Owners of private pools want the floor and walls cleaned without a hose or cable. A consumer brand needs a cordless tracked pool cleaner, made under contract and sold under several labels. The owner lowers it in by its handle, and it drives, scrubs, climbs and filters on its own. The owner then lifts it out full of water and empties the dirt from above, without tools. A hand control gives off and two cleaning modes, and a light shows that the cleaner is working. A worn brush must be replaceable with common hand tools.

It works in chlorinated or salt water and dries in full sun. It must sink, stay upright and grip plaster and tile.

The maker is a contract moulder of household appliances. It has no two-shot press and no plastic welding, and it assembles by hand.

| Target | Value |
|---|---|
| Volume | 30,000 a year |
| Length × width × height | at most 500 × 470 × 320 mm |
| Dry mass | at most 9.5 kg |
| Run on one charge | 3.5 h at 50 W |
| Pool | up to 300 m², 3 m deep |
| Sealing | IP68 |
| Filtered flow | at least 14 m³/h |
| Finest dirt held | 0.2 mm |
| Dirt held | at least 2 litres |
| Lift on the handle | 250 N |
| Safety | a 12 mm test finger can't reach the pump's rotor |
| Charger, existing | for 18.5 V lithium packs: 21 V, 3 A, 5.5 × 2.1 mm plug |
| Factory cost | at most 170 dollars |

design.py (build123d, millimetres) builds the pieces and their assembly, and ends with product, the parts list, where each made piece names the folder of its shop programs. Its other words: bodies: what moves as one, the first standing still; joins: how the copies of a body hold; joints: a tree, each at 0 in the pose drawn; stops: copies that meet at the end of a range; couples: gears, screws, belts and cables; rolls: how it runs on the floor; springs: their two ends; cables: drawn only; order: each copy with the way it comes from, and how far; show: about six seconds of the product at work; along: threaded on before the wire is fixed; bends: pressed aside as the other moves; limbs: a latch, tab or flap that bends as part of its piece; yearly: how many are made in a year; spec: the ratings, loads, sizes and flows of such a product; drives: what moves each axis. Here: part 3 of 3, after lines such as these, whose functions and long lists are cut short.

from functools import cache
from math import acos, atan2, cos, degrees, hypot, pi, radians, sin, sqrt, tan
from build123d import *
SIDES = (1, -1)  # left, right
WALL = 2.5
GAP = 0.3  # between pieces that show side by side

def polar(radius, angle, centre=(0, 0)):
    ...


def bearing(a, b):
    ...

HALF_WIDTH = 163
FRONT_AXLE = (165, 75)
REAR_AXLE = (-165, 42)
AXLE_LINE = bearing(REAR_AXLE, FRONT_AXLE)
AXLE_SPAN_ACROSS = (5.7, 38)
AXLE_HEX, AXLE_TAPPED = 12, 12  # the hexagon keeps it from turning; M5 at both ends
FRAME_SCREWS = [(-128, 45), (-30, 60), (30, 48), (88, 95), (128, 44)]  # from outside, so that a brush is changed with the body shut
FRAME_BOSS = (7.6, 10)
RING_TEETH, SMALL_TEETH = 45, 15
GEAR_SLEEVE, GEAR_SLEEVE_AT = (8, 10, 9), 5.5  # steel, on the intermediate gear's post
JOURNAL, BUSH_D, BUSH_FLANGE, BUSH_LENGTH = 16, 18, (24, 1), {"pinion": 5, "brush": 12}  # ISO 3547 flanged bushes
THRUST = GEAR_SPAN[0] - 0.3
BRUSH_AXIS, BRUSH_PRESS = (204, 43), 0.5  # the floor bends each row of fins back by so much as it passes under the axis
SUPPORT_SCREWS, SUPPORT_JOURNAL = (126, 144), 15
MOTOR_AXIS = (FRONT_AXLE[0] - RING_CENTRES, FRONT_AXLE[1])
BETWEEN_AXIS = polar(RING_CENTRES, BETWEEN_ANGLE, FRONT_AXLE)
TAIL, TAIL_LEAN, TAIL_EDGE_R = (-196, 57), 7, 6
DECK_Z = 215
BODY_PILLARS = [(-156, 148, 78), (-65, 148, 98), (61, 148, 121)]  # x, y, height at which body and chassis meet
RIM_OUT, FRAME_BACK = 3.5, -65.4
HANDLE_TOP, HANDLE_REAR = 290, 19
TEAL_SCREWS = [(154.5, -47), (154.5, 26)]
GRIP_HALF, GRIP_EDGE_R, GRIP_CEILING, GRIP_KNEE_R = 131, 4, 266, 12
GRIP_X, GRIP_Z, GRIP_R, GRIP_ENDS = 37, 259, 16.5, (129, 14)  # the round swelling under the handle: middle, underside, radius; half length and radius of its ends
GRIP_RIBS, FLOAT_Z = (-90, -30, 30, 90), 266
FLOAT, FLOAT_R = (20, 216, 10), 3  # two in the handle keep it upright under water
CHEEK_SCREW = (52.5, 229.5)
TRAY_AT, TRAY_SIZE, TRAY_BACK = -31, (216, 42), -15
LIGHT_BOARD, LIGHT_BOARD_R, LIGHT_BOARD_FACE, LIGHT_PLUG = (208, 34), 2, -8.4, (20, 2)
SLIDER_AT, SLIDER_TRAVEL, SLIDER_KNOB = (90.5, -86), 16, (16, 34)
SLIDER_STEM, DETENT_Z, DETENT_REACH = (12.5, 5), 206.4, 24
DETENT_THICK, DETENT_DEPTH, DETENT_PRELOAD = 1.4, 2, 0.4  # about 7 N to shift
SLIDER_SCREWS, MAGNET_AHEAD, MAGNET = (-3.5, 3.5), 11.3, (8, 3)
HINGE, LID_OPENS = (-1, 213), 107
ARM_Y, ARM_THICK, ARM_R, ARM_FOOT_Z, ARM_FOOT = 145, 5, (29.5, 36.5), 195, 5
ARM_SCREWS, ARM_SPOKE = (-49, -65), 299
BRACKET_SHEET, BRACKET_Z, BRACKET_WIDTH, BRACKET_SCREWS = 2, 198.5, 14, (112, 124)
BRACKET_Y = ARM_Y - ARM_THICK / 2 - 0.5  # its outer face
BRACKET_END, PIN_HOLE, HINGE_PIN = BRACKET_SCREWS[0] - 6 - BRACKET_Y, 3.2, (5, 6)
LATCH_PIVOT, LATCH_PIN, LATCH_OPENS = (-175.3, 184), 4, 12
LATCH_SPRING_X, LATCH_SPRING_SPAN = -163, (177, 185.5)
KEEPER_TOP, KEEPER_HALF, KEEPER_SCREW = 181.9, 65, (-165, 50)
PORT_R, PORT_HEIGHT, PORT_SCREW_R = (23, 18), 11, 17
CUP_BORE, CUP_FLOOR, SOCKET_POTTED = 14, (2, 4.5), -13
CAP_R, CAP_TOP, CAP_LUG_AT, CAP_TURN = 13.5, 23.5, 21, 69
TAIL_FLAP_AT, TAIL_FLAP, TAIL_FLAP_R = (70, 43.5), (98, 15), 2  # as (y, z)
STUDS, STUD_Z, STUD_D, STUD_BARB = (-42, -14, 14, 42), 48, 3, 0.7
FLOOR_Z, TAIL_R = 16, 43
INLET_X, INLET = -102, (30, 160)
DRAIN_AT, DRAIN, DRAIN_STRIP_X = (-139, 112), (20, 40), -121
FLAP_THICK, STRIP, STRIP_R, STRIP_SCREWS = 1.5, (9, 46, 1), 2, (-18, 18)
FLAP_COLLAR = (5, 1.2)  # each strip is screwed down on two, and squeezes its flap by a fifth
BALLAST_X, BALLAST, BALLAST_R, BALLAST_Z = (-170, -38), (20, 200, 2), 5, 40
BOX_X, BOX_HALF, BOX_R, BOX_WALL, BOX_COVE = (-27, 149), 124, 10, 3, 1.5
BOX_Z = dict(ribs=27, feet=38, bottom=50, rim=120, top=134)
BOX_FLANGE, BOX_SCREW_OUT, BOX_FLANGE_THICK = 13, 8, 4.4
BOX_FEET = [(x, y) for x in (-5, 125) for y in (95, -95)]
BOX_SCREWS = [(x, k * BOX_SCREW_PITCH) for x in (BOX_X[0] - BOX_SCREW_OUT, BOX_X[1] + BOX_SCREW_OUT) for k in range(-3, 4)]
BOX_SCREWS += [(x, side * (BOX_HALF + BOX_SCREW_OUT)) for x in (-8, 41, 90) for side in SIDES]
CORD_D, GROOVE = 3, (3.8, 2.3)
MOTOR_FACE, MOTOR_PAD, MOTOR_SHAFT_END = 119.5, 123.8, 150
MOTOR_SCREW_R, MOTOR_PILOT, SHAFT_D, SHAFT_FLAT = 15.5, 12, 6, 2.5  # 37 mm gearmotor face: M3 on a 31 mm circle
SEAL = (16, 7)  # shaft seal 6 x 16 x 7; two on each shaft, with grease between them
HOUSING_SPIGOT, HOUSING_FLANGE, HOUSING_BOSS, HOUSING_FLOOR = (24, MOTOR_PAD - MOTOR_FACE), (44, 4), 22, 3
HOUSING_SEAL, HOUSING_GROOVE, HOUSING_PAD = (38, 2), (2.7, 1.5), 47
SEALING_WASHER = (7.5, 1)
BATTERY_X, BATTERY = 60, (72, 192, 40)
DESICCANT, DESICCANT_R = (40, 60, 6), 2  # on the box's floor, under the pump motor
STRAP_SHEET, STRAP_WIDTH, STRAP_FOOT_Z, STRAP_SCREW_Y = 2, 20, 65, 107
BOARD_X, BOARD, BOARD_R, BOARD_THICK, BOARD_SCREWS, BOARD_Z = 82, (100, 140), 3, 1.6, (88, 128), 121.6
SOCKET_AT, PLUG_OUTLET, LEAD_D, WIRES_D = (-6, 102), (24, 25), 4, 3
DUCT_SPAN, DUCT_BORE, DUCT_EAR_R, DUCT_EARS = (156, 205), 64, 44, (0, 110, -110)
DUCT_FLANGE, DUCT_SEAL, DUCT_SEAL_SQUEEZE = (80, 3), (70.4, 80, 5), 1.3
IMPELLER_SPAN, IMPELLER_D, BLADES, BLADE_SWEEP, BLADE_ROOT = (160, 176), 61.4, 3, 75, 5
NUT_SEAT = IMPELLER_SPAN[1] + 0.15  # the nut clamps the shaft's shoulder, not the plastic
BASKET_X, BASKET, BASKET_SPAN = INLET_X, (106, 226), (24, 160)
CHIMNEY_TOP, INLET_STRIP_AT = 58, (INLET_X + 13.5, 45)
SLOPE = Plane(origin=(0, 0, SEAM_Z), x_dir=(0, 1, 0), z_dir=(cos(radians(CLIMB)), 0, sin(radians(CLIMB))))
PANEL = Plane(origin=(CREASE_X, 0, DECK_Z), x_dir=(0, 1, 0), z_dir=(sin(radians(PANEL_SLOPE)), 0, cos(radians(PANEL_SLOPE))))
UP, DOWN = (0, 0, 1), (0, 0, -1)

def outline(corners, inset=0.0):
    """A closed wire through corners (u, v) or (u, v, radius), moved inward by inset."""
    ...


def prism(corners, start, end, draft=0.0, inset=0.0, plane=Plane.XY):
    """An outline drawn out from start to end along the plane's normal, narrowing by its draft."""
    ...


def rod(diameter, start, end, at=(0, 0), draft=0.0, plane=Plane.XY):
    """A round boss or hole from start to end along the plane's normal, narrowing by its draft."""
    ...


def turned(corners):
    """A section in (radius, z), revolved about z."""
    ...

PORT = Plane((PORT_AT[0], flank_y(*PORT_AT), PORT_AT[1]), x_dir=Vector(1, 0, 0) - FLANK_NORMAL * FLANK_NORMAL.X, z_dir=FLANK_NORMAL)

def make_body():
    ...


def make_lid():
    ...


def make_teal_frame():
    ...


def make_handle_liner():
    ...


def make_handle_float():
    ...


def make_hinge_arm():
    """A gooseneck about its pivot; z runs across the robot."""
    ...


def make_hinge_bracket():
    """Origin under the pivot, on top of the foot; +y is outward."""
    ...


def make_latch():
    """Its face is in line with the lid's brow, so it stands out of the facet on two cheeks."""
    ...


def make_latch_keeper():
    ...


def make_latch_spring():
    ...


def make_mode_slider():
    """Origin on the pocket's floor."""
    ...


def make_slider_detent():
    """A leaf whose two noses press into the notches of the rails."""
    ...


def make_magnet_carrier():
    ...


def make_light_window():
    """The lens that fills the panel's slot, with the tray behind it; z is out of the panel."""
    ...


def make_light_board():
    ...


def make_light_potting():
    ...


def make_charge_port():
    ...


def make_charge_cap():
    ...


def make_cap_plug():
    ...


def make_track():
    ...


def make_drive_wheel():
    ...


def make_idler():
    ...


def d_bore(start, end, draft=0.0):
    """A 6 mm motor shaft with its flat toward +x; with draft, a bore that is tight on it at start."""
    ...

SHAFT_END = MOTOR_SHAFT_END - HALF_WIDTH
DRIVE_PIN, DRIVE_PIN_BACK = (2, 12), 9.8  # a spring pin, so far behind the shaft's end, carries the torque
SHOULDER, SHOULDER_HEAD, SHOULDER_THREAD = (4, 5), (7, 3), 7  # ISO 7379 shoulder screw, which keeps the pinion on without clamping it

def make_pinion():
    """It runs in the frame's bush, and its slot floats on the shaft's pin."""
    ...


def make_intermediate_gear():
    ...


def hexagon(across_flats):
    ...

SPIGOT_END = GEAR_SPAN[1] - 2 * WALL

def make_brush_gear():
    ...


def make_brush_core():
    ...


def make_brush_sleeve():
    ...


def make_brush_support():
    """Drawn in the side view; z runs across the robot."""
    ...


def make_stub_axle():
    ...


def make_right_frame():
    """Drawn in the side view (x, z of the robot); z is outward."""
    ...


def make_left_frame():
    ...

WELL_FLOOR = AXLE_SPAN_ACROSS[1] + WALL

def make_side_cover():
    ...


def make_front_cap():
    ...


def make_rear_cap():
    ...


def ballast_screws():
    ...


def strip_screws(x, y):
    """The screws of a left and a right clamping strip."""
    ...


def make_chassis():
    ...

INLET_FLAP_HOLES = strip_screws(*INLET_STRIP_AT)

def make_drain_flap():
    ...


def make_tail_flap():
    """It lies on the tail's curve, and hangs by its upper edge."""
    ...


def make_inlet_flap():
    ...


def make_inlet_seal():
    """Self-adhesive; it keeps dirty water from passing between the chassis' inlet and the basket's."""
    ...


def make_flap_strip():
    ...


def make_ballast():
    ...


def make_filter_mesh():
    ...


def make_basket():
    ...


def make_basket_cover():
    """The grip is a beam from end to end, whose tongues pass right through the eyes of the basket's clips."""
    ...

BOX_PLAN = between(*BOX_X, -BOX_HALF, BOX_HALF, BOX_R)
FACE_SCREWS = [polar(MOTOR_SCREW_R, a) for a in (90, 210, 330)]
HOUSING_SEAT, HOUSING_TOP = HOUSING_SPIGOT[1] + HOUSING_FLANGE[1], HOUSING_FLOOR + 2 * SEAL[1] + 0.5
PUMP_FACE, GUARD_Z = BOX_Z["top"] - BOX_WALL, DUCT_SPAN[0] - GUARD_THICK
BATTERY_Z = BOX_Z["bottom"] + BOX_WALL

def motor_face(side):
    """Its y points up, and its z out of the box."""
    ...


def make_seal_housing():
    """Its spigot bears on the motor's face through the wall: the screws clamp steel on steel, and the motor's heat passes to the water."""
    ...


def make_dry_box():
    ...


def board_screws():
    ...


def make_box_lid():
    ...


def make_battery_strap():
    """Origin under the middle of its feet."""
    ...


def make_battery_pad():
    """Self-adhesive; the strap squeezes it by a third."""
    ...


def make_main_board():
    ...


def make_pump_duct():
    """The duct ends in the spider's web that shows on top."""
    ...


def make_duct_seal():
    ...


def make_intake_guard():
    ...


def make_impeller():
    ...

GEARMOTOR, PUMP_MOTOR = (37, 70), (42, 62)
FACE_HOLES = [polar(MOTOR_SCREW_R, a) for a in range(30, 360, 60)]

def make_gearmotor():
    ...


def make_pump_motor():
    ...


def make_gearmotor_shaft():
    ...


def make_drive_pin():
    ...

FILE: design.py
def make_pump_shaft():
    low, high = (z - PUMP_FACE for z in IMPELLER_SPAN)
    with BuildPart() as shaft:
        add([rod(SHAFT_D, -20, low), d_bore(0, NUT_SEAT - PUMP_FACE), rod(4, 0, high + 7.5)])
        add(turned([(2.6, NUT_SEAT - PUMP_FACE), (4, NUT_SEAT - PUMP_FACE), (4, NUT_SEAT - PUMP_FACE - 4)]), mode=Mode.SUBTRACT)  # tapered for the seals' lips
    return shaft.part


def make_shaft_seal():
    r, h = SEAL[0] / 2 + 0.15, SEAL[1]
    with BuildPart() as seal:
        with BuildSketch(Plane.XZ):
            Polygon((3.6, 0), (r, 0), (r, h), (r - 1.5, h), (r - 1.5, 1.8), (4.6, 1.8), (4.6, h - 1.5), (3.6, h - 1.5), (SHAFT_D / 2 - 0.1, h - 2.8), (3.6, h - 4.2), align=None)
        revolve(axis=Axis.Z)
    return seal.part


def make_box_seal():
    path = outline(BOX_PLAN, -1)
    with BuildPart() as cord:
        with BuildSketch(Plane(path @ 0, z_dir=path % 0)):
            Circle(CORD_D / 2)
        sweep(path=path)
    return cord.part


def make_battery():
    with BuildPart() as pack:
        Box(*BATTERY, align=(Align.CENTER, Align.CENTER, Align.MIN))
        fillet(pack.edges().filter_by(Axis.Y), 5)
    return pack.part


def make_desiccant():
    """It keeps the air in the box from fogging the board in cold water."""
    with BuildPart() as sachet:
        Box(*DESICCANT, align=(Align.CENTER, Align.CENTER, Align.MIN))
        fillet(sachet.edges(), DESICCANT_R)
    return sachet.part


def pan_screw(diameter, length, head, height, point, drive="cross"):
    """Origin under the head; the shank points to -z."""
    with BuildPart() as screw:
        with BuildSketch(Plane.XZ):
            with BuildLine():
                Polyline((head * 0.3, height), (0, height), (0, -length), (point[0] / 2, -length), (diameter / 2, point[1] - length), (diameter / 2, 0), (head / 2, 0), (head / 2, height * 0.4))
                RadiusArc((head / 2, height * 0.4), (head * 0.3, height), -head * 0.4)
            make_face()
        revolve(axis=Axis.Z)
        with BuildSketch(Plane.XY.offset(height)):
            if drive == "cross":
                Rectangle(head * 0.55, head * 0.14)
                Rectangle(head * 0.14, head * 0.55)
            else:
                RegularPolygon(diameter * 0.3, 6, major_radius=False)
        extrude(amount=-height * 0.6, mode=Mode.SUBTRACT)
    return screw.part


def tapping_screw(diameter, length):
    return pan_screw(diameter, length, round(1.89 * diameter, 1), round(0.83 * diameter, 1), (0.2 * diameter, 0.8 * diameter))


def make_countersunk_screw():
    with BuildPart() as screw:
        add(turned([(0, 0), (3.5, 0), (1.75, -1.75), (1.75, -13.2), (0.35, -16), (0, -16)]))
        with BuildSketch():
            RegularPolygon(1.6, 6)
        extrude(amount=-1.4, mode=Mode.SUBTRACT)
    return screw.part


SEALING_SCREW = 16


def make_sealing_screw():
    """Origin under its captive washer."""
    with BuildPart() as screw:
        add(pan_screw(3, SEALING_SCREW, 5.6, 2.4, (2.3, 0.36)).moved(Location((0, 0, SEALING_WASHER[1]))))
        add(rod(SEALING_WASHER[0], 0, SEALING_WASHER[1]))
    return screw.part


def make_shoulder_screw():
    """Origin under its shoulder."""
    top = SHOULDER[1] + SHOULDER_HEAD[1]
    with BuildPart() as screw:
        add([rod(3, 0, -SHOULDER_THREAD), rod(SHOULDER[0], 0, SHOULDER[1]), rod(SHOULDER_HEAD[0], SHOULDER[1], top)])
        add(prism(hexagon(2), top, top - 2), mode=Mode.SUBTRACT)
    return screw.part


def bush(length):
    """The flange's face lies at z = 0."""
    with BuildPart() as part:
        add([rod(BUSH_D, 0, -length), rod(BUSH_FLANGE[0], 0, -BUSH_FLANGE[1])])
        add(rod(JOURNAL, 0, -length), mode=Mode.SUBTRACT)
    return part.part


def ring(bore, outside, height):
    with BuildPart() as part:
        with BuildSketch():
            Circle(outside / 2)
            Circle(bore / 2, mode=Mode.SUBTRACT)
        extrude(amount=height)
    return part.part


def nut(thread, across_flats, height, collar=0):
    with BuildPart() as part:
        with BuildSketch():
            RegularPolygon(across_flats / 2, 6, major_radius=False)
        extrude(amount=height)
        if collar:
            add(rod(across_flats - 0.4, height, height + collar))
        Hole(thread / 2)
    return part.part


def make_box_socket():
    """IEC 61076-2-101 M12 x 1; the O-ring lies in the groove under its flange."""
    with BuildPart() as socket:
        add([rod(12, -11, 14), prism(hexagon(18), 0, 4)])
        add(rod(16.6, 0, 1.15) - rod(12.4, 0, 1.15), mode=Mode.SUBTRACT)
    return socket.part


def make_lead_plug():
    reach, height = PLUG_OUTLET
    with BuildPart() as plug:
        add([rod(14.5, 5, 18), rod(12, 18, height + 6), rod(9.5, 0, reach, (0, height), 3, Plane.YZ)])
        add(rod(12, 5, 14), mode=Mode.SUBTRACT)
    return plug.part


def o_ring(bore, cord):
    with BuildPart() as seal:
        Torus((bore + cord) / 2, cord / 2)
    return seal.part


def make_charge_socket():
    with BuildPart() as socket:
        add([rod(10, 0, 2), rod(8, 0, -8), rod(6.5, -8, -13)])
        add(rod(5.6, 2, -7) - rod(2, 0.5, -7), mode=Mode.SUBTRACT)
    return socket.part


def make_socket_potting():
    """Cast in a slip-on form round the socket's nut and the soldered lead."""
    with BuildPart() as resin:
        add(rod(18, CUP_FLOOR[0], SOCKET_POTTED))
        nut_room = prism(hexagon(13), CUP_FLOOR[0] - 4, CUP_FLOOR[0])
        add([nut_room, rod(8, 0, CUP_FLOOR[1] - 8), rod(6.5, 0, CUP_FLOOR[1] - 13), rod(LEAD_D, 0, SOCKET_POTTED)], mode=Mode.SUBTRACT)
    return resin.part


# ======================================================================== places


def at(point, way=UP, x_dir=None):
    return Plane(origin=point, z_dir=way, x_dir=x_dir).location


def flank(side, axis, out=0.0, angle=0.0, inward=False):
    """On an axis that runs across the robot, so far outside the chassis' side."""
    return at((axis[0], side * (HALF_WIDTH + out), axis[1]), (0, -side if inward else side, 0), (cos(radians(angle)), 0, sin(radians(angle))))

def meshing(angle, teeth, centre, other):
    """The angle at which a small gear at other meshes with a gear at centre."""
    way = bearing(centre, other)
    return way + 180 + ((way - angle) * teeth / 360 + 0.5) * 360 / SMALL_TEETH


PINION_ANGLE = meshing(AXLE_LINE, RING_TEETH, FRONT_AXLE, MOTOR_AXIS)
BETWEEN_TURN = meshing(AXLE_LINE, RING_TEETH, FRONT_AXLE, BETWEEN_AXIS)
BRUSH_ANGLE = meshing(BETWEEN_TURN, SMALL_TEETH, BETWEEN_AXIS, BRUSH_AXIS) + 2 * 360 / SMALL_TEETH
SLIDER_OFF = (SLIDER_AT[0], SLIDER_AT[1] - SLIDER_TRAVEL / 2)
CARRIER_Z = DETENT_Z - 0.15 - DETENT_THICK
MOTOR_FACES = [*(motor_face(side).location for side in SIDES), Location((0, 0, PUMP_FACE))]  # left, right, pump
MAIN_BOARD = Plane(origin=(BOARD_X, 0, BOARD_Z), x_dir=(1, 0, 0), z_dir=DOWN)
MAIN_PLUGS = {"battery": (-40, -34), "pump": (-40, 0), "left": (40, -26), "right": (40, 26), "charge": (-18, -61), "panel": (-12, 61)}  # on the board
PLUG_HEIGHT = 6
PANEL_LEAD = ["+5V", "GND", "LIGHT", "HALL1", "HALL2", "HALL3"]


SCREWS = {  # name of the fastening: kind of screw, places
    "box lid": ("Screw 3.5x13", [at((x, y, BOX_Z["rim"] + BOX_FLANGE_THICK)) for x, y in BOX_SCREWS]),
    "box": ("Screw 3.5x13", [at((x, y, BOX_Z["feet"] - WALL), DOWN) for x, y in BOX_FEET]),
    "ballast": ("Screw 3.5x13", [at((x, y, BALLAST_Z + BALLAST[2])) for x, y in ballast_screws()]),
    "support": ("Screw 3.5x13", [at((x, 0, FLOOR_Z - 3), DOWN) for x in SUPPORT_SCREWS]),
    "frames": ("Screw 3.5x13", [flank(side, axis, FRAME_BOSS[1] + WALL) for side in SIDES for axis in FRAME_SCREWS]),
    "brush gears": ("Screw 3.5x13", [flank(side, BRUSH_AXIS, SPIGOT_END + WALL) for side in SIDES]),
    "gear posts": ("Screw 3.5x13", [flank(side, BETWEEN_AXIS, GEAR_SLEEVE_AT + GEAR_SLEEVE[2] + 1) for side in SIDES]),
    "cheeks": ("Countersunk screw", [flank(side, CHEEK_SCREW, GRIP_HALF + 0.1 - HALF_WIDTH, inward=True) for side in SIDES]),
    "teal": ("Screw 2.9x13", [at(PANEL.from_local_coords((side * y, up, FRAME_BACK - GAP / 2 - WALL)), -PANEL.z_dir) for side in SIDES for y, up in TEAL_SCREWS]),
    "body": ("Screw 3.5x13", [at((x, side * y, z - WALL), DOWN) for x, y, z in BODY_PILLARS for side in SIDES]),
    "strap": ("Screw 2.9x9.5", [at((BATTERY_X, side * STRAP_SCREW_Y, STRAP_FOOT_Z + STRAP_SHEET)) for side in SIDES]),
    "board": ("Screw 2.9x9.5", [at((x, y, BOARD_Z - BOARD_THICK), DOWN) for x, y in board_screws()]),
    "duct": ("Screw 2.9x13", [at((*polar(DUCT_EAR_R, a), DUCT_SPAN[0] + DUCT_FLANGE[1])) for a in DUCT_EARS]),
    "port": ("Screw 2.9x9.5", [at(PORT.from_local_coords((side * PORT_SCREW_R, 0, -WALL)), -PORT.z_dir) for side in SIDES]),
    "cap": ("Screw 2.9x9.5", [PORT.offset(CAP_TOP).location]),
    "keeper": ("Screw 2.9x13", [at((KEEPER_SCREW[0], side * KEEPER_SCREW[1], KEEPER_TOP - WALL), DOWN) for side in SIDES]),
    "arms": ("Screw 2.9x13", [at((x, side * ARM_Y, ARM_FOOT_Z - ARM_FOOT), DOWN) for side in SIDES for x in ARM_SCREWS]),
    "brackets": ("Screw 2.9x9.5", [at((HINGE[0], side * y, BRACKET_Z - BRACKET_SHEET), DOWN) for side in SIDES for y in BRACKET_SCREWS]),
    "drain flaps": ("Screw 2.9x9.5", [at((x, y, FLOOR_Z - FLAP_COLLAR[1] - STRIP[2]), DOWN) for x, y in strip_screws(DRAIN_STRIP_X, DRAIN_AT[1])]),
    "inlet flap": ("Screw 2.9x9.5", [at((x, y, CHIMNEY_TOP + FLAP_COLLAR[1] + STRIP[2])) for x, y in INLET_FLAP_HOLES]),
    "slider": ("Screw 2.2x9.5", [at((SLIDER_OFF[0] + x, SLIDER_OFF[1], CARRIER_Z - 2), DOWN) for x in SLIDER_SCREWS]),
    "motors": ("Sealing screw", [face * Location((*at, HOUSING_SEAT)) for face in MOTOR_FACES for at in FACE_SCREWS]),
    "pinions": ("Shoulder screw", [flank(side, MOTOR_AXIS, SHAFT_END) for side in SIDES]),
    "hinge pins": ("Screw M3x8", [flank(side, HINGE, BRACKET_Y - BRACKET_SHEET - HALF_WIDTH, inward=True) for side in SIDES]),
    "axles": ("Screw M5x12", [flank(side, axis, AXLE_SPAN_ACROSS[0] - WALL, inward=True) for side in SIDES for axis in (FRONT_AXLE, REAR_AXLE)]),
    "covers": ("Screw M5x12", [flank(side, axis, WELL_FLOOR) for side in SIDES for axis in (FRONT_AXLE, REAR_AXLE)]),
}


def screw_places(kind):
    return [place for name, places in SCREWS.values() if name == kind for place in places]


def screws(fastening):
    """The names of that fastening's screws."""
    kind, places = SCREWS[fastening]
    before = sum(len(p) for name, p in list(SCREWS.values())[: list(SCREWS).index(fastening)] if name == kind)
    return [f"{kind}-{before + k + 1}" for k in range(len(places))]


def copies(place_list, piece):
    return [place * piece for place in place_list]


def pair(piece, axis, angle=0.0, out=0.0):
    """Left copy, then right."""
    return copies([flank(side, axis, out, angle) for side in SIDES], piece)


if __name__ == "__main__":
    home = Location()
    hinge_sides = [Location((HINGE[0], side * BRACKET_Y, BRACKET_Z), (0, 0, 90 - 90 * side)) for side in SIDES]
    seal_places = [face * Location((0, 0, HOUSING_FLOOR + k * SEAL[1])) for face in MOTOR_FACES for k in range(2)]
    socket_places = [Location((SOCKET_AT[0], side * SOCKET_AT[1], BOX_Z["top"])) for side in SIDES]
    strip_rows = [(DRAIN_STRIP_X, DRAIN_AT[1], FLOOR_Z - FLAP_COLLAR[1] - STRIP[2]), (*INLET_STRIP_AT, CHIMNEY_TOP + FLAP_COLLAR[1])]
    strip_places = [Location((x, side * y, z)) for x, y, z in strip_rows for side in SIDES]
    assembly = Compound(children=[
        home * make_chassis(),  # Chassis-1
        home * make_body(),  # Body-1
        home * make_teal_frame(),  # Teal frame-1
        home * make_handle_liner(),  # Handle liner-1
        *copies([Location((GRIP_X, 0, z)) for z in (FLOAT_Z, FLOAT_Z + FLOAT[2])], make_handle_float()),  # Handle float
        home * make_lid(),  # Lid-1
        *copies([Plane.XZ.offset(-side * ARM_Y).location * Location(HINGE) for side in SIDES], make_hinge_arm()),  # Hinge arm
        *copies(hinge_sides, make_hinge_bracket()),  # Hinge bracket
        *pair(ring(3, *HINGE_PIN), HINGE, out=BRACKET_Y - HALF_WIDTH),  # Hinge pin
        home * make_latch(),  # Latch-1
        home * make_latch_keeper(),  # Latch keeper-1
        Location((LATCH_SPRING_X, 0, LATCH_SPRING_SPAN[0])) * make_latch_spring(),  # Latch spring-1
        Location((*SLIDER_OFF, DECK_Z - WALL)) * make_mode_slider(),  # Mode slider-1
        Location((*SLIDER_OFF, DETENT_Z - 0.15)) * make_slider_detent(),  # Slider detent-1
        Location((*SLIDER_OFF, CARRIER_Z)) * make_magnet_carrier(),  # Magnet carrier-1
        Location((SLIDER_OFF[0] + MAGNET_AHEAD, SLIDER_OFF[1], CARRIER_Z - 2 - MAGNET[1])) * rod(MAGNET[0], 0, MAGNET[1]),  # Magnet-1
        PANEL.location * make_light_window(),  # Light window-1
        PANEL.location * Location((0, TRAY_AT, LIGHT_BOARD_FACE - BOARD_THICK)) * make_light_board(),  # Light board-1
        PANEL.location * make_light_potting(),  # Potting-1
        PORT.location * make_charge_port(),  # Charge port-1
        PORT.offset(CUP_FLOOR[1]).location * make_charge_socket(),  # Charge socket-1
        PORT.offset(CUP_FLOOR[0] - 4).location * nut(8, 13, 4),  # Socket nut-1
        PORT.location * make_socket_potting(),  # Socket potting-1
        PORT.location * make_charge_cap(),  # Charge cap-1
        PORT.location * make_cap_plug(),  # Cap plug-1
        PORT.offset(13.85).location * o_ring(10.6, 2),  # Cap seal-1
        flank(1, (0, 0)) * make_left_frame(),  # Left frame-1
        flank(-1, (0, 0)) * make_right_frame(),  # Right frame-1
        *copies([flank(side, axis) for side in SIDES for axis in (FRONT_AXLE, REAR_AXLE)], make_stub_axle()),  # Stub axle
        *pair(make_track(), FRONT_AXLE, AXLE_LINE),  # Track
        *pair(make_drive_wheel(), FRONT_AXLE, AXLE_LINE),  # Drive wheel
        *pair(make_idler(), REAR_AXLE, AXLE_LINE),  # Idler
        *pair(make_side_cover(), FRONT_AXLE, AXLE_LINE),  # Side cover
        *pair(make_front_cap(), FRONT_AXLE, AXLE_LINE),  # Front cap
        *pair(make_rear_cap(), REAR_AXLE, AXLE_LINE),  # Rear cap
        *pair(bush(BUSH_LENGTH["pinion"]), MOTOR_AXIS, out=THRUST),  # Pinion bush
        *pair(bush(BUSH_LENGTH["brush"]), BRUSH_AXIS, out=THRUST),  # Brush bush
        *pair(ring(*GEAR_SLEEVE), BETWEEN_AXIS, out=GEAR_SLEEVE_AT),  # Gear sleeve
        *pair(make_pinion(), MOTOR_AXIS, PINION_ANGLE),  # Pinion
        *pair(make_intermediate_gear(), BETWEEN_AXIS, BETWEEN_TURN),  # Intermediate gear
        *pair(ring(4.3, 12, 1), BETWEEN_AXIS, out=GEAR_SLEEVE_AT + GEAR_SLEEVE[2]),  # Gear washer
        *pair(make_brush_gear(), BRUSH_AXIS, BRUSH_ANGLE),  # Brush gear
        *pair(make_brush_core(), BRUSH_AXIS, BRUSH_ANGLE),  # Brush core
        *pair(make_brush_sleeve(), BRUSH_AXIS, BRUSH_ANGLE),  # Brush sleeve
        Plane.XZ.location * make_brush_support(),  # Brush support-1
        *copies([Location((0, side * DRAIN_AT[1], 0)) for side in SIDES], make_drain_flap()),  # Drain flap
        *copies([Location((0, side * TAIL_FLAP_AT[0], 0)) for side in SIDES], make_tail_flap()),  # Tail flap
        *copies([Location((x, 0, BALLAST_Z)) for x in BALLAST_X], make_ballast()),  # Ballast
        Location((0, 0, FLOOR_Z + WALL)) * make_inlet_seal(),  # Inlet seal-1
        home * make_basket(),  # Basket-1
        home * make_filter_mesh(),  # Filter mesh-1
        home * make_inlet_flap(),  # Inlet flap-1
        *copies(strip_places, make_flap_strip()),  # Flap strip
        home * make_basket_cover(),  # Basket cover-1
        home * make_dry_box(),  # Dry box-1
        Location((0, 0, BOX_Z["rim"] - GROOVE[1] + CORD_D / 2 - 0.3)) * make_box_seal(),  # Box seal-1
        home * make_box_lid(),  # Box lid-1
        *copies(MOTOR_FACES, make_seal_housing()),  # Seal housing
        *copies([face * Location((0, 0, HOUSING_SPIGOT[1] - HOUSING_GROOVE[1] / 2)) for face in MOTOR_FACES], o_ring(*HOUSING_SEAL)),  # Housing seal
        *copies(seal_places, make_shaft_seal()),  # Shaft seal
        *pair(make_gearmotor(), MOTOR_AXIS, out=MOTOR_FACE - HALF_WIDTH),  # Gearmotor
        *pair(make_gearmotor_shaft(), MOTOR_AXIS, PINION_ANGLE, MOTOR_FACE - HALF_WIDTH),  # Gearmotor shaft
        *pair(make_drive_pin(), MOTOR_AXIS, PINION_ANGLE, SHAFT_END - DRIVE_PIN_BACK),  # Drive pin
        Location((0, 0, PUMP_FACE)) * make_pump_motor(),  # Pump motor-1
        Location((0, 0, PUMP_FACE)) * make_pump_shaft(),  # Pump shaft-1
        home * make_impeller(),  # Impeller-1
        Location((0, 0, NUT_SEAT)) * ring(4.3, 9, 0.8),  # Impeller washer-1
        Location((0, 0, NUT_SEAT + 0.8)) * nut(4, 7, 3.2, 1.8),  # Impeller nut-1
        Location((0, 0, GUARD_Z)) * make_intake_guard(),  # Intake guard-1
        home * make_pump_duct(),  # Pump duct-1
        Location((0, 0, DUCT_SPAN[0] + DUCT_FLANGE[1])) * make_duct_seal(),  # Duct seal-1
        Location((BATTERY_X, 0, BATTERY_Z)) * make_battery(),  # Battery-1
        Location((BATTERY_X, 0, STRAP_FOOT_Z)) * make_battery_strap(),  # Battery strap-1
        Location((BATTERY_X, 0, BATTERY_Z + BATTERY[2])) * make_battery_pad(),  # Battery pad-1
        Location((0, 0, BATTERY_Z)) * make_desiccant(),  # Desiccant-1
        MAIN_BOARD.location * make_main_board(),  # Main board-1
        *copies(socket_places, make_box_socket()),  # Box socket
        *copies([place * Location((0, 0, 0.57)) for place in socket_places], o_ring(13, 1.5)),  # Box socket seal
        *copies([place * Location((0, 0, -BOX_WALL - 6)) for place in socket_places], nut(12, 18, 6)),  # Box socket nut
        *copies(socket_places, make_lead_plug()),  # Lead plug
        *copies(screw_places("Screw 3.5x13"), tapping_screw(3.5, 13)),  # Screw 3.5x13
        *copies(screw_places("Countersunk screw"), make_countersunk_screw()),  # Countersunk screw
        *copies(screw_places("Screw 2.9x13"), tapping_screw(2.9, 13)),  # Screw 2.9x13
        *copies(screw_places("Screw 2.9x9.5"), tapping_screw(2.9, 9.5)),  # Screw 2.9x9.5
        *copies(screw_places("Screw 2.2x9.5"), tapping_screw(2.2, 9.5)),  # Screw 2.2x9.5
        *copies(screw_places("Sealing screw"), make_sealing_screw()),  # Sealing screw
        *copies(screw_places("Shoulder screw"), make_shoulder_screw()),  # Shoulder screw
        *copies(screw_places("Screw M3x8"), pan_screw(3, 8, 5.7, 1.65, (2.3, 0.36), "socket")),  # Screw M3x8
        *copies(screw_places("Screw M5x12"), pan_screw(5, 12, 9.5, 2.75, (3.8, 0.6), "socket")),  # Screw M5x12
    ])


# ======================================================================== product

WHITE, GREY, TEAL, CREAM, BLACK = "#f0f1f4 plastic", "#c9c9c6 plastic", "#0a9fc8 plastic", "#ece8da plastic", "#1c1c1e plastic"
MADE = {
    "Chassis": ("ASA", "#e2e2e2 plastic"), "Body": ("ASA", WHITE), "Teal frame": ("ASA", TEAL), "Handle liner": ("ASA", WHITE), "Handle float": ("foam", "white foam"),
    "Lid": ("ASA", GREY), "Hinge arm": ("PBT-GF30", GREY), "Hinge bracket": ("stainless steel 316", "stainless steel"),
    "Latch": ("acetal (POM)", GREY), "Latch keeper": ("ABS", GREY), "Latch spring": ("stainless steel 316", "stainless steel"),
    "Mode slider": ("acetal (POM)", WHITE), "Slider detent": ("acetal (POM)", WHITE), "Magnet carrier": ("ABS", WHITE),
    "Light window": ("PC", "#3c3e42 plastic"), "Light board": ("FR4", "green"),
    "Charge port": ("ASA", "#dcdcde plastic"), "Charge cap": ("ASA", "#dcdcde plastic"), "Cap plug": ("acetal (POM)", WHITE),
    "Left frame": ("ASA", "#dcdcde plastic"), "Right frame": ("ASA", "#dcdcde plastic"), "Stub axle": ("stainless steel 316", "stainless steel"),
    "Track": ("TPU", CREAM), "Drive wheel": ("acetal (POM)", BLACK), "Idler": ("acetal (POM)", BLACK),
    "Side cover": ("ASA", "#dcdcde plastic"), "Front cap": ("ASA", "#dcdcde plastic"), "Rear cap": ("ASA", "#dcdcde plastic"),
    "Pinion": ("acetal (POM)", WHITE), "Intermediate gear": ("acetal (POM)", WHITE), "Brush gear": ("acetal (POM)", WHITE),
    "Brush core": ("ABS", WHITE), "Brush sleeve": ("TPE", CREAM), "Brush support": ("acetal (POM)", WHITE),
    "Drain flap": ("silicone", "white rubber"), "Tail flap": ("silicone", "white rubber"), "Inlet flap": ("silicone", "white rubber"),
    "Flap strip": ("stainless steel 316", "stainless steel"), "Ballast": ("stainless steel 316", "stainless steel"),
    "Basket": ("PP", "#b8bcc0 plastic"), "Basket cover": ("PP", "#b8bcc0 plastic"),
    "Dry box": ("PC-ABS V0", BLACK), "Box lid": ("PC-ABS V0", BLACK), "Impeller": ("PBT-GF30", BLACK), "Pump duct": ("ASA", WHITE),
    "Seal housing": ("stainless steel 316", "stainless steel"), "Intake guard": ("ASA", WHITE), "Duct seal": ("foam", "black foam"), "Inlet seal": ("foam", "black foam"),
    "Battery strap": ("galvanised steel DX51D", "zinc steel"), "Battery pad": ("foam", "black foam"), "Main board": ("FR4", "green"),
}


def tapped(diameter, pitch, start, end, male=False):
    return {"male": male, "d": diameter, "pitch": pitch, "from": list(start), "to": list(end)}


DRIVE_UNIT = "brushless gear motor 37 mm 18 V 10 W, 51:1, 78 rpm, 0.8 N m, polished 6 mm shaft with a cross hole"
PUMP_UNIT = "brushless motor 42 mm 18 V 60 W, 3330 rpm, on two ball bearings"
SHAFT_LENGTH = MOTOR_SHAFT_END - MOTOR_FACE
A4 = {"material": "stainless steel 316", "finish": "stainless steel"}
pieces = {name: {"folder": name.lower().replace(" ", "_"), "material": material, "finish": finish} for name, (material, finish) in MADE.items()}
pieces["Slider detent"]["flexible"] = True
pieces["Stub axle"]["threads"] = [tapped(5, 0.8, (0, 0, end), (0, 0, end + way * AXLE_TAPPED)) for end, way in zip(AXLE_SPAN_ACROSS, (1, -1))]
pieces.update({
    "Gearmotor": {"bought": DRIVE_UNIT, "material": "steel", "finish": "zinc steel", "grams": 270, "threads": [tapped(3, 0.5, (*p, 0), (*p, -8)) for p in FACE_HOLES]},
    "Gearmotor shaft": {"bought": DRIVE_UNIT, **A4, "grams": 10, "threads": [tapped(3, 0.5, (0, 0, SHAFT_LENGTH), (0, 0, SHAFT_LENGTH - 8))]},
    "Pump motor": {"bought": PUMP_UNIT, "material": "aluminium", "finish": "black paint", "grams": 425, "threads": [tapped(3, 0.5, (*p, 0), (*p, -8)) for p in FACE_HOLES]},
    "Pump shaft": {"bought": PUMP_UNIT, **A4, "grams": 15, "threads": [tapped(4, 0.7, (0, 0, NUT_SEAT - PUMP_FACE), (0, 0, IMPELLER_SPAN[1] - PUMP_FACE + 7.5), True)]},
    "Battery": {"bought": "lithium-ion battery pack 5S4P 18.5 V 14 Ah, potted, with protection board and thermistor", "finish": "#2456a8 plastic", "grams": 1300},
    "Desiccant": {"bought": "silica gel sachet 10 g, self-adhesive", "material": "fabric", "finish": "white fabric", "grams": 11},
    "Drive pin": {"bought": "spring pin ISO 8752 2x12", **A4, "grams": 0.2},
    "Shaft seal": {"bought": "radial shaft seal 6x16x7 FKM, pressure type for 2 bar at 3500 rpm, with dust lip and stainless spring", "material": "rubber FKM", "finish": "brown rubber", "grams": 2},
    "Housing seal": {"bought": "ORING 38x2", "material": "rubber EPDM"},
    "Pinion bush": {"bought": "polymer flanged plain bush ISO 3547 16x18x5, for use under water", "material": "PBT-GF30", "finish": BLACK, "grams": 0.7},
    "Brush bush": {"bought": "polymer flanged plain bush ISO 3547 16x18x12, for use under water", "material": "PBT-GF30", "finish": BLACK, "grams": 1.2},
    "Gear sleeve": {"bought": "spacer sleeve 8x10x9", **A4, "grams": 2},
    "Box seal": {"bought": "O-ring 260x3 EPDM", "material": "rubber EPDM", "finish": "black rubber", "grams": 7},
    "Cap seal": {"bought": "ORING 10.6x2", "material": "rubber EPDM"},
    "Filter mesh": {"bought": "polyester filter mesh sleeve, 180 micron", "material": "fabric", "finish": "white fabric", "grams": 8},
    "Potting": {"bought": "polyurethane potting resin", "material": "resin", "finish": BLACK, "grams": 48},
    "Socket potting": {"bought": "polyurethane potting resin", "material": "resin", "finish": BLACK, "grams": 4},
    # the left pair is T-coded for the charger and the right one A-coded for the light bar, so they can't be swapped; drawn alike
    "Box socket": {"bought": "M12 panel connector IP68 with wires", **A4, "grams": 18, "threads": [tapped(12, 1, (0, 0, 0), (0, 0, -11), True), tapped(12, 1, (0, 0, 4), (0, 0, 14), True)]},
    "Lead plug": {"bought": "M12 angled connector IP68, moulded on its lead", "material": "TPU", "finish": BLACK, "grams": 16, "threads": [tapped(12, 1, (0, 0, 5), (0, 0, 14))]},
    "Box socket seal": {"bought": "ORING 13x1.5", "material": "rubber EPDM"},
    "Box socket nut": {"bought": "ISO4035 M12x1", **A4},
    "Charge socket": {"bought": "JACK 5.5x2.1"},
    "Socket nut": {"bought": "ISO4035 M8x1", **A4},
    "Magnet": {"bought": "MAGNET 8x3", "finish": "black paint"},  # epoxy-coated against the water
    "Hinge pin": {"bought": "round threaded spacer M3, 5x6", **A4, "grams": 0.6, "threads": [tapped(3, 0.5, (0, 0, 0), (0, 0, HINGE_PIN[1]))]},
    "Gear washer": {"bought": "large washer ISO 7093 M4", **A4, "grams": 0.8},
    "Impeller washer": {"bought": "ISO7089 M4", **A4},
    "Impeller nut": {"bought": "ISO10511 M4", **A4},
    "Screw 3.5x13": {"bought": "TAPPING 3.5x13", **A4},
    "Countersunk screw": {"bought": "countersunk tapping screw ISO 14586 3.5x16, Torx socket", **A4, "grams": 1, "threads": [tapped(3.5, -1.3, (0, 0, -2), (0, 0, -16), True)]},
    "Screw 2.9x13": {"bought": "TAPPING 2.9x13", **A4},
    "Screw 2.9x9.5": {"bought": "TAPPING 2.9x9.5", **A4},
    "Screw 2.2x9.5": {"bought": "TAPPING 2.2x9.5", **A4},
    # the machine screws come with a locking patch (DIN 267-28), which is not drawn
    "Sealing screw": {"bought": "pan head sealing screw M3x16 with a captive bonded EPDM washer", **A4, "grams": 1.3, "threads": [tapped(3, 0.5, (0, 0, 0), (0, 0, SEALING_WASHER[1] - SEALING_SCREW), True)]},
    "Shoulder screw": {"bought": "shoulder screw ISO 7379 4x5 M3", **A4, "grams": 1.7, "threads": [tapped(3, 0.5, (0, 0, 0), (0, 0, -SHOULDER_THREAD), True)]},
    "Screw M3x8": {"bought": "ISO7380 M3x8", **A4},
    "Screw M5x12": {"bought": "ISO7380 M5x12", **A4},
})

ACROSS = [0, 1, 0]
WHEEL_SPEED = 156  # degrees a second: 0.2 m/s over the ribs
bodies = {
    "frame": ["Chassis-1"],
    "impeller": ["Impeller-1", "Pump shaft-1", "Impeller washer-1", "Impeller nut-1"],
    "lid": ["Lid-1", "Hinge arm-1", "Hinge arm-2", "Latch keeper-1", "Latch spring-1", *screws("arms"), *screws("keeper")],
    "latch": ["Latch-1"],
    "slider": ["Mode slider-1", "Slider detent-1", "Magnet carrier-1", "Magnet-1", *screws("slider")],
    "basket": ["Basket-1", "Filter mesh-1", "Inlet flap-1", "Flap strip-3", "Flap strip-4", *screws("inlet flap"), "Basket cover-1"],
    "charge cap": ["Charge cap-1", "Cap plug-1", "Cap seal-1", *screws("cap")],
}
joints = [
    {"name": "impeller", "type": "hinge", "on": "frame", "moves": "impeller", "at": [0, 0, IMPELLER_SPAN[0]], "axis": UP},
    {"name": "latch", "type": "hinge", "on": "lid", "moves": "latch", "at": [LATCH_PIVOT[0], 0, LATCH_PIVOT[1]], "axis": ACROSS, "range": [0, LATCH_OPENS]},
    {"name": "lid", "type": "hinge", "on": "frame", "moves": "lid", "at": [HINGE[0], 0, HINGE[1]], "axis": ACROSS, "range": [0, LID_OPENS], "after": {"latch": LATCH_OPENS}, "holds_by": "hand"},  # fully open it leans on the handle, 5 degrees past centre
    {"name": "slider", "type": "slide", "on": "frame", "moves": "slider", "at": [*SLIDER_OFF, DECK_Z], "axis": ACROSS, "range": [0, SLIDER_TRAVEL], "holds_by": ["Slider detent-1", "Body-1"]},
    {"name": "basket", "type": "slide", "on": "frame", "moves": "basket", "at": [BASKET_X, 0, BASKET_SPAN[1]], "axis": UP, "range": [0, 190], "after": {"latch": LATCH_OPENS, "lid": LID_OPENS}, "comes_out": True, "lifts_off": True},
    # a bayonet: it turns to a stop, where its lugs stand at their notches and it pulls off
    {"name": "charge cap", "type": "hinge", "on": "frame", "moves": "charge cap", "at": tuple(PORT.origin), "axis": tuple(PORT.z_dir), "range": [0, CAP_TURN + 1], "holds_by": ["Cap seal-1", "Charge port-1"]},
]
joins = [
    ["Light window-1", "Body-1", "glue"], ["Potting-1", "Light window-1", "glue"], ["Potting-1", "Light board-1", "glue"], ["Socket potting-1", "Charge port-1", "glue"],
    ["Handle float-1", "Handle liner-1", "glue"], ["Handle float-2", "Handle float-1", "glue"],
    ["Battery pad-1", "Battery-1", "glue"], ["Desiccant-1", "Dry box-1", "glue"], ["Magnet-1", "Magnet carrier-1", "glue"], ["Filter mesh-1", "Basket-1", "overmould"], ["Basket cover-1", "Basket-1", "snap"],
    ["Inlet seal-1", "Chassis-1", "glue"], ["Duct seal-1", "Pump duct-1", "glue"], *([f"Shaft seal-{k + 1}", f"Seal housing-{k // 2 + 1}", "press"] for k in range(6)),
]
couples = []
drives = [{"joint": "impeller", "by": ["Pump motor-1", "Pump shaft-1"], "rated": 0.125, "peak": 0.18, "speed": 3330 * 6}]  # the controller's 6 A phase limit sets the peak
for k, (side, hand) in enumerate(zip(SIDES, ("left", "right"))):
    n = k + 1
    turning = {
        "wheel": (FRONT_AXLE, [f"Drive wheel-{n}"]),
        "idler": (REAR_AXLE, [f"Idler-{n}"]),
        "pinion": (MOTOR_AXIS, [f"Pinion-{n}", f"Gearmotor shaft-{n}", f"Drive pin-{n}", screws("pinions")[k]]),
        "intermediate": (BETWEEN_AXIS, [f"Intermediate gear-{n}"]),
        "brush": (BRUSH_AXIS, [f"Brush gear-{n}", f"Brush core-{n}", f"Brush sleeve-{n}", screws("brush gears")[k]]),
    }
    for name, (axis, members) in turning.items():
        bodies[f"{hand} {name}"] = members
        joints.append({"name": f"{hand} {name}", "type": "hinge", "on": "frame", "moves": f"{hand} {name}", "at": [axis[0], side * (HALF_WIDTH + (28 if name in ("wheel", "idler") else 6)), axis[1]], "axis": ACROSS})
    couples += [
        {"follows": f"{hand} pinion", "drive": f"{hand} wheel", "ratio": -RING_TEETH / SMALL_TEETH, "between": [f"Pinion-{n}", f"Drive wheel-{n}"]},
        {"follows": f"{hand} intermediate", "drive": f"{hand} wheel", "ratio": -RING_TEETH / SMALL_TEETH, "between": [f"Intermediate gear-{n}", f"Drive wheel-{n}"]},
        {"follows": f"{hand} brush", "drive": f"{hand} intermediate", "ratio": -1, "between": [f"Brush gear-{n}", f"Intermediate gear-{n}"]},
        {"follows": f"{hand} idler", "drive": f"{hand} wheel", "between": [f"Idler-{n}", f"Drive wheel-{n}"], "belt": f"Track-{n}"},
    ]
    drives.append({"joint": f"{hand} wheel", "by": [f"Gearmotor-{n}", f"Gearmotor shaft-{n}"], "rated": 2.1, "peak": 3.5, "speed": WHEEL_SPEED})  # the driver's 1 A limit sets the peak
    joins += [
        [f"Front cap-{n}", f"Side cover-{n}", "snap"], [f"Rear cap-{n}", f"Side cover-{n}", "snap"], [f"Brush sleeve-{n}", f"Brush core-{n}", "press"], [f"Tail flap-{n}", "Chassis-1", "snap"],
        [f"Drive pin-{n}", f"Gearmotor shaft-{n}", "press"], *([f"{name} bush-{n}", f"{hand.title()} frame-1", "press"] for name in ("Pinion", "Brush")),
    ]


def put(names, way=None, travel=0, **more):
    step = {"put": [names] if isinstance(names, str) else list(names), **more}
    return {**step, "from": list(way), "travel": travel} if way else step


def screwed(fastening, part=slice(None)):
    """The steps that drive that fastening's screws, one for each direction."""
    steps = {}
    for name, place in zip(screws(fastening)[part], SCREWS[fastening][1][part]):
        steps.setdefault(tuple(round(v, 4) + 0.0 for v in Plane(place).z_dir), []).append(name)
    return [put(names, way, 20) for way, names in steps.items()]


def group(name, *steps):
    return {"group": name, "steps": list(steps)}


def per_side(steps):
    """steps(copy number, the way outward) for the left, then for the right."""
    return [step for k, side in enumerate(SIDES) for step in steps(k + 1, (0, side, 0))]


def opposite(way):
    return [-v for v in way]


OUT_OF_PANEL, OUT_OF_FLANK, DOWN_THE_BACK = tuple(PANEL.z_dir), tuple(PORT.z_dir), tuple(-SLOPE.z_dir)
ALONG_DRIVE_PIN = (cos(radians(PINION_ANGLE + 90)), 0, sin(radians(PINION_ANGLE + 90)))


def motor_in(n, motor, out, **way):
    """The motor comes from inside; its seals slide on from outside, over a fitting sleeve on the shaft."""
    return [put(motor, **way), put(f"Housing seal-{n}", out, 50), put(f"@seal housing {n}", out, 60), *screwed("motors", slice(3 * n - 3, 3 * n))]


order = [
    *(group(f"seal housing {n}", put(f"Seal housing-{n}"), put(f"Shaft seal-{2 * n - 1}", way, 25), put(f"Shaft seal-{2 * n}", way, 25)) for n, way in enumerate(((0, 1, 0), (0, -1, 0), UP), 1)),
    group("box lid",
          put("Box lid-1"), *motor_in(3, ["Pump motor-1", "Pump shaft-1"], UP, way=DOWN, travel=80),
          put(["Box socket seal-1", "Box socket seal-2"], UP, 20), put(["Box socket-1", "Box socket-2"], UP, 30),
          put(["Box socket nut-1", "Box socket nut-2"], DOWN, 20), put("Main board-1", DOWN, 70), *screwed("board")),
    group("dry box",
          put("Dry box-1"),
          *per_side(lambda n, out: [*motor_in(n, [f"Gearmotor-{n}", f"Gearmotor shaft-{n}"], out, path=[[0, -35 * out[1], 0], [0, 0, 90]]), put(f"Drive pin-{n}", ALONG_DRIVE_PIN, 12)]),
          put("Battery-1", UP, 80), put("Battery pad-1", UP, 40), put("Battery strap-1", UP, 70), *screwed("strap"), put("Desiccant-1", UP, 80),
          # the battery and the gearmotors are plugged in while the lid is held 120 mm up; their leads then fold into the box
          put("Box seal-1", UP, 10), put("@box lid", UP, 70), *screwed("box lid"),
          put("Intake guard-1", UP, 40), put("Impeller-1", UP, 30), put("Impeller washer-1", UP, 15), put("Impeller nut-1", UP, 15), put("Pump duct-1", UP, 40), *screwed("duct"), put("Duct seal-1", UP, 55)),
    *per_side(lambda n, out: [
        group(f"brush {n}", put(f"Brush core-{n}"), put(f"Brush sleeve-{n}", out, 180)),
        group(f"frame {n}", put(("Left frame-1", "Right frame-1")[n - 1]), put([f"Stub axle-{2 * n - 1}", f"Stub axle-{2 * n}"], out, 30), *screwed("axles", slice(2 * n - 2, 2 * n)),
              put([f"Pinion bush-{n}", f"Brush bush-{n}", f"Gear sleeve-{n}"], out, 30)),
        group(f"track {n}", put(f"Track-{n}"), put([f"Drive wheel-{n}", f"Idler-{n}"], out, 50)),
        group(f"hinge {n}", put(f"Hinge bracket-{n}"), put(f"Hinge pin-{n}", out, 12), *screwed("hinge pins", slice(n - 1, n)))]),
    group("light bar", put("Light window-1"), put("Light board-1", opposite(OUT_OF_PANEL), 15), put("Potting-1", in_place="poured")),
    group("magnet carrier", put("Magnet carrier-1"), put("Magnet-1", DOWN, 10)),
    group("port", put("Charge port-1"), put("Charge socket-1", OUT_OF_FLANK, 35), put("Socket nut-1", opposite(OUT_OF_FLANK), 15), put("Socket potting-1", in_place="poured")),

    group("cap", put("Cap plug-1"), put("Cap seal-1", OUT_OF_FLANK, 15), put("Charge cap-1", OUT_OF_FLANK, 20), *screwed("cap")),
    # the mesh is laid into the mould, and the basket is shot round it
    group("basket", put("Basket-1"), put("Filter mesh-1", UP, 140), put("Inlet flap-1", UP, 120),
          put(["Flap strip-3", "Flap strip-4"], UP, 120), *screwed("inlet flap"), put("Basket cover-1", UP, 40)),
    group("keeper", put("Latch keeper-1"), put("Latch spring-1", UP, 15)),
    group("lid", put("Lid-1"), put("Latch-1", path=[[0, 0, -3], [6, 0, 0], [0, 0, -77]]), put("@keeper", path=[[0, 0, -4], [14, 0, 0], [0, 0, -70]]), *screwed("keeper"),
          put(["Hinge arm-1", "Hinge arm-2"], DOWN, 100), *screwed("arms")),
    group("top",
          put("Body-1"), put("Mode slider-1", UP, 15), put("Slider detent-1", DOWN, 170), put("@magnet carrier", DOWN, 170), *screwed("slider"),
          put("@light bar", opposite(OUT_OF_PANEL), 25),
          put("Handle liner-1", UP, 40), *screwed("cheeks"), put("Handle float-1", UP, 30), put("Handle float-2", UP, 30),
          put("Teal frame-1", OUT_OF_PANEL, 90), *screwed("teal"), put("@port", OUT_OF_FLANK, 20), *screwed("port"),
          put("@cap", OUT_OF_FLANK, 20, turn={"at": tuple(PORT.origin), "axis": OUT_OF_FLANK, "angle": CAP_TURN}),
          put("@basket", UP, 190), put("@lid", path=[[18 * v for v in DOWN_THE_BACK], [-30, 0, 0], [0, 0, 130]]),
          *per_side(lambda n, out: [put(f"@hinge {n}", path=[[0, -5.8 * out[1], 0], [0, 0, -170]])]), *screwed("brackets")),
    put("Chassis-1"), put(["Drain flap-1", "Drain flap-2"], DOWN, 10), put(["Flap strip-1", "Flap strip-2"], DOWN, 10), *screwed("drain flaps"),
    put(["Tail flap-1", "Tail flap-2"], (-1, 0, 0), 20), put(["Ballast-1", "Ballast-2"], UP, 120), *screwed("ballast"), put("Inlet seal-1", UP, 120),
    put("Brush support-1", (1, 0, 0), 90), *screwed("support"),
    *per_side(lambda n, out: [put(f"@brush {n}", out, 170), put(f"@frame {n}", out, 30)]), *screwed("frames"),
    put("@dry box", UP, 110), *screwed("box"),
    *per_side(lambda n, out: [put(f"Brush gear-{n}", out, 40), put(f"Pinion-{n}", out, 60), put(f"Intermediate gear-{n}", out, 30), put(f"Gear washer-{n}", out, 30)]),
    *screwed("brush gears"), *screwed("pinions"), *screwed("gear posts"),
    *per_side(lambda n, out: [put(f"@track {n}", out, 50), put(f"Side cover-{n}", out, 20)]),
    *screwed("covers"), *per_side(lambda n, out: [put([f"Front cap-{n}", f"Rear cap-{n}"], out, 20)]),
    put(["Lead plug-1", "Lead plug-2"], UP, 20),  # on the top's long leads, while it stands beside the open chassis; the slack then lies over the box
    put("@top", UP, 190), *screwed("body"),
]


def plug(name):
    """The mouth of that plug of the main board, and the way into it."""
    return tuple(MAIN_BOARD.from_local_coords((*MAIN_PLUGS[name], BOARD_THICK + PLUG_HEIGHT))), UP


def lead(diameter, *points):
    return {"d": diameter, "finish": "black rubber", "through": [["frame", list(point), list(way)] for point, way in points]}


def from_lead_plug(side):
    return (SOCKET_AT[0] + PLUG_OUTLET[0], side * SOCKET_AT[1], BOX_Z["top"] + PLUG_OUTLET[1]), (1, 0, 0)


def under_socket(side):
    return ((SOCKET_AT[0], side * SOCKET_AT[1], BOX_Z["top"] - 11), DOWN), ((16, side * 90, 102), (0.87, -0.5 * side, 0)), ((48, side * 70, 101), (0.87, -0.5 * side, 0))


def behind_light(depth):
    return tuple(PANEL.from_local_coords((LIGHT_PLUG[0], TRAY_AT + LIGHT_PLUG[1], depth))), OUT_OF_PANEL


def hairpin(x0, x1, y, z, way):
    """A lead that runs along y at x0, that way, turns back at y to run at x1."""
    bend = y - way * abs(x1 - x0) / 2
    return ((x0, bend, z), (0, way, 0)), (((x0 + x1) / 2, y, z), (1 if x1 > x0 else -1, 0, 0)), ((x1, bend, z), (0, -way, 0))


def gearmotor_lead(side, hand):
    """210 mm, with a loop over the motor."""
    x, z = MOTOR_AXIS
    return lead(WIRES_D, ((x, side * (MOTOR_FACE - GEARMOTOR[1]), z), (0, -side, 0)), ((x - 4, side * 36, 87.5), UP), ((x - 8, side * 50, 100), (0, side, 0)),
                *hairpin(x - 8, x + 14, side * 109, 100, side), ((x + 14, side * 62, 100), (0, -side, 0)), ((x + 7, side * 38, 100), (-0.4, -0.9 * side, 0)), plug(hand))


# Rails: VBAT 18.5 V (21 V full), 6.8 A at the drives' peak, from the battery's protection board through the 8 A fuse F1; +3V3, 15 mA, always on, from U2,
# which VBAT feeds through diode D4 and the charger through D5, so that the controller wakes on the charger when the pack has cut itself off;
# +5V, 0.2 A, from buck converter U1, which the controller only pulses to read the slider while that stands at off.
# DRIVES: VBAT through switch Q1 and a shunt. Q1 is off unless the controller holds it on: the slider's off place, the charger, a reset or the watchdog cuts all three motors.
# Amplifier U8 reads the shunt. The tracks run only while the pump draws its wet current; in air it is tried for half a second now and then.
# Charger: 21 V 3 A at the socket, through the left plug to J2, fuse F2, switch Q3 and diode D2. The controller closes Q3 only for a charger of 21.3 V at most and cells
# of 0 to 45 C, and opens it when they are full; a 4k7 bleeder keeps the socket's pins under 1 V.
# Pump motor 3.2 A (4.6 A at peak): 8 A bridge U7, lead to J3. Left and right gearmotors 0.6 A (limited to 1 A): drivers U5 and U6, leads to J4 and J5.
# The controller commutates the pump itself, and loads the motor data and current limits of U5 and U6 over I2C.
# Battery, with its thermistor: lead to J1. Light bar and the slider's three Hall sensors: lead through the right plug to J6. Tilt sensor U4 is on the board; on a wall the controller halves the tracks' speed.
cables = [
    lead(WIRES_D, ((BATTERY_X - BATTERY[0] / 2, 80, 76), (-1, 0, 0)), ((-2, 80, 70), (-1, 0, 0)), ((-15, 67, 66), (0, -1, 0)), *hairpin(-15, 11, 37, 66, -1),
         ((11, 65, 82), UP), ((22, 56, 100), (0.7, -0.7, 0)), ((33, 43, 100), (0.7, -0.7, 0)), plug("battery")),  # 190 mm, with a loop beside the pump motor
    lead(WIRES_D, ((0, -PUMP_MOTOR[0] / 2, 76), (0, -1, 0)), ((6, -44, 86), (0.7, -0.2, 0.7)), ((32, -34, 97.5), (0.5, 0.85, 0)), ((40.5, -15, 97.5), (0.2, 1, 0)), plug("pump")),
    *(gearmotor_lead(side, hand) for side, hand in zip(SIDES, ("left", "right"))),
    *(lead(WIRES_D, *under_socket(side), plug(name)) for side, name in zip(SIDES, ("charge", "panel"))),
    lead(LEAD_D, from_lead_plug(1), ((46, SOCKET_AT[1], 159), (1, 0, 0)), ((62, 86, 159), (0, -1, 0)), *hairpin(62, 90, 24, 159, -1), ((90, 106, 162), (0, 1, 0)), ((68, 128, 165), (-1, 0, 0)),
         ((33, 128, 165), (-1, 0, 0)), *((tuple(PORT.from_local_coords((0, 0, depth))), OUT_OF_FLANK) for depth in (SOCKET_POTTED - 2, CUP_FLOOR[1] - 13))),  # 320 mm
    lead(LEAD_D, from_lead_plug(-1), ((40, -SOCKET_AT[1], 159), (1, 0, 0)), ((56, -86, 159), (0, 1, 0)), *hairpin(56, 82, -28, 159, 1), *hairpin(82, 108, -112, 159, -1),
         ((108, -70, 159), (0, 1, 0)), ((88, -6, 161), (0, 1, 0)), behind_light(-22), behind_light(LIGHT_BOARD_FACE - BOARD_THICK)),  # 390 mm
]

INLET_FLAP_OPENS = 60


def flap_limb(name, copy, strip_x, z, way, opens):
    """The water bends the flap aside behind its strip."""
    root = strip_x - STRIP[0] / 2 - 1.5
    return {"name": name, "of": copy, "box": [[root - 30, -90, z - 2], [root, 90, z + 2]], "at": [root, 0, z], "axis": [0, way, 0], "range": [0, opens]}


def tail_flap_limb(n):
    """It bends out under its studs."""
    root, half = STUD_Z - STUD_D, TAIL_FLAP[0] / 2 + 1
    return {"name": f"tail flap {n}", "of": f"Tail flap-{n}", "box": [[TAIL[0] - 5, -half, FLOOR_Z], [TAIL[0] + 20, half, root]], "at": [TAIL[0] + 0.4, 0, root], "axis": ACROSS, "range": [0, 35]}


product = {
    "name": "Cordless tracked pool cleaner",
    "yearly": 30000,
    "pieces": pieces,
    "bodies": bodies,
    "joins": joins,
    "joints": joints,
    "couples": couples,
    "drives": drives,
    "stops": [
        {"joint": "lid", "at": LID_OPENS, "between": ["Lid-1", "Teal frame-1"]},
        {"joint": "latch", "at": 0, "between": ["Latch-1", "Lid-1"]},
        {"joint": "latch", "at": LATCH_OPENS, "between": ["Latch-1", "Latch keeper-1"]},
        {"joint": "charge cap", "at": CAP_TURN + 1, "between": ["Charge cap-1", "Charge port-1"]},
        {"joint": "slider", "at": 0, "between": ["Mode slider-1", "Body-1"]},
        {"joint": "slider", "at": SLIDER_TRAVEL, "between": ["Mode slider-1", "Body-1"]},
    ],
    "springs": [{"copy": "Latch spring-1", "from": ["lid", [LATCH_SPRING_X, 0, LATCH_SPRING_SPAN[0]]], "to": ["latch", [LATCH_SPRING_X, 0, LATCH_SPRING_SPAN[1]]]}],
    "limbs": [flap_limb("inlet flap", "Inlet flap-1", INLET_STRIP_AT[0], CHIMNEY_TOP + FLAP_THICK / 2, 1, INLET_FLAP_OPENS),
              *(flap_limb(f"drain flap {n}", f"Drain flap-{n}", DRAIN_STRIP_X, FLOOR_Z - FLAP_THICK / 2, -1, 25) for n in (1, 2)), tail_flap_limb(1), tail_flap_limb(2)],
    "bends": [["Slider detent-1", "Body-1"]],
    "rolls": {"along": [1, 0, 0], "wheels": [["left wheel", "Drive wheel-1"], ["right wheel", "Drive wheel-2"]]},
    "cables": cables,
    "order": order,
    "show": [
        {"move": {"slider": SLIDER_TRAVEL / 2}, "seconds": 0.5},
        {"light": True, "seconds": 0.3},
        {"move": {"impeller": 720, "inlet flap": INLET_FLAP_OPENS}, "seconds": 0.4},
        {"move": {"roll": 400, "impeller": 3600}, "seconds": 2.1, "steady": True},
        {"move": {"inlet flap": 0, "latch": LATCH_OPENS}, "seconds": 0.4},
        {"move": {"lid": LID_OPENS}, "seconds": 1.2},
        {"move": {"basket": 190}, "seconds": 1.2},
    ],
    "spec": {
        "grams": 8500, "size": [455, 424, HANDLE_TOP], "volts": 18.5, "watts": 74, "ip": 68, "run_hours": 3.5,
        "loads": [{"on": "Handle liner-1", "newtons": 250, "way": UP, "at": [GRIP_X, 0, GRIP_Z]}],  # lifted out full of water
        "flows": [{"of": "water", "bar": 0.05, "in": [INLET_X, 0, FLOOR_Z + 4], "out": [INLET_X - 30, 0, 110], "open": {"inlet flap": INLET_FLAP_OPENS}, "bore": 15},
                  {"of": "water", "bar": 0.05, "in": [BOX_X[0] - 10, 60, 145], "out": [16, 0, DUCT_SPAN[1] - 8], "bore": 10}],
    },
}
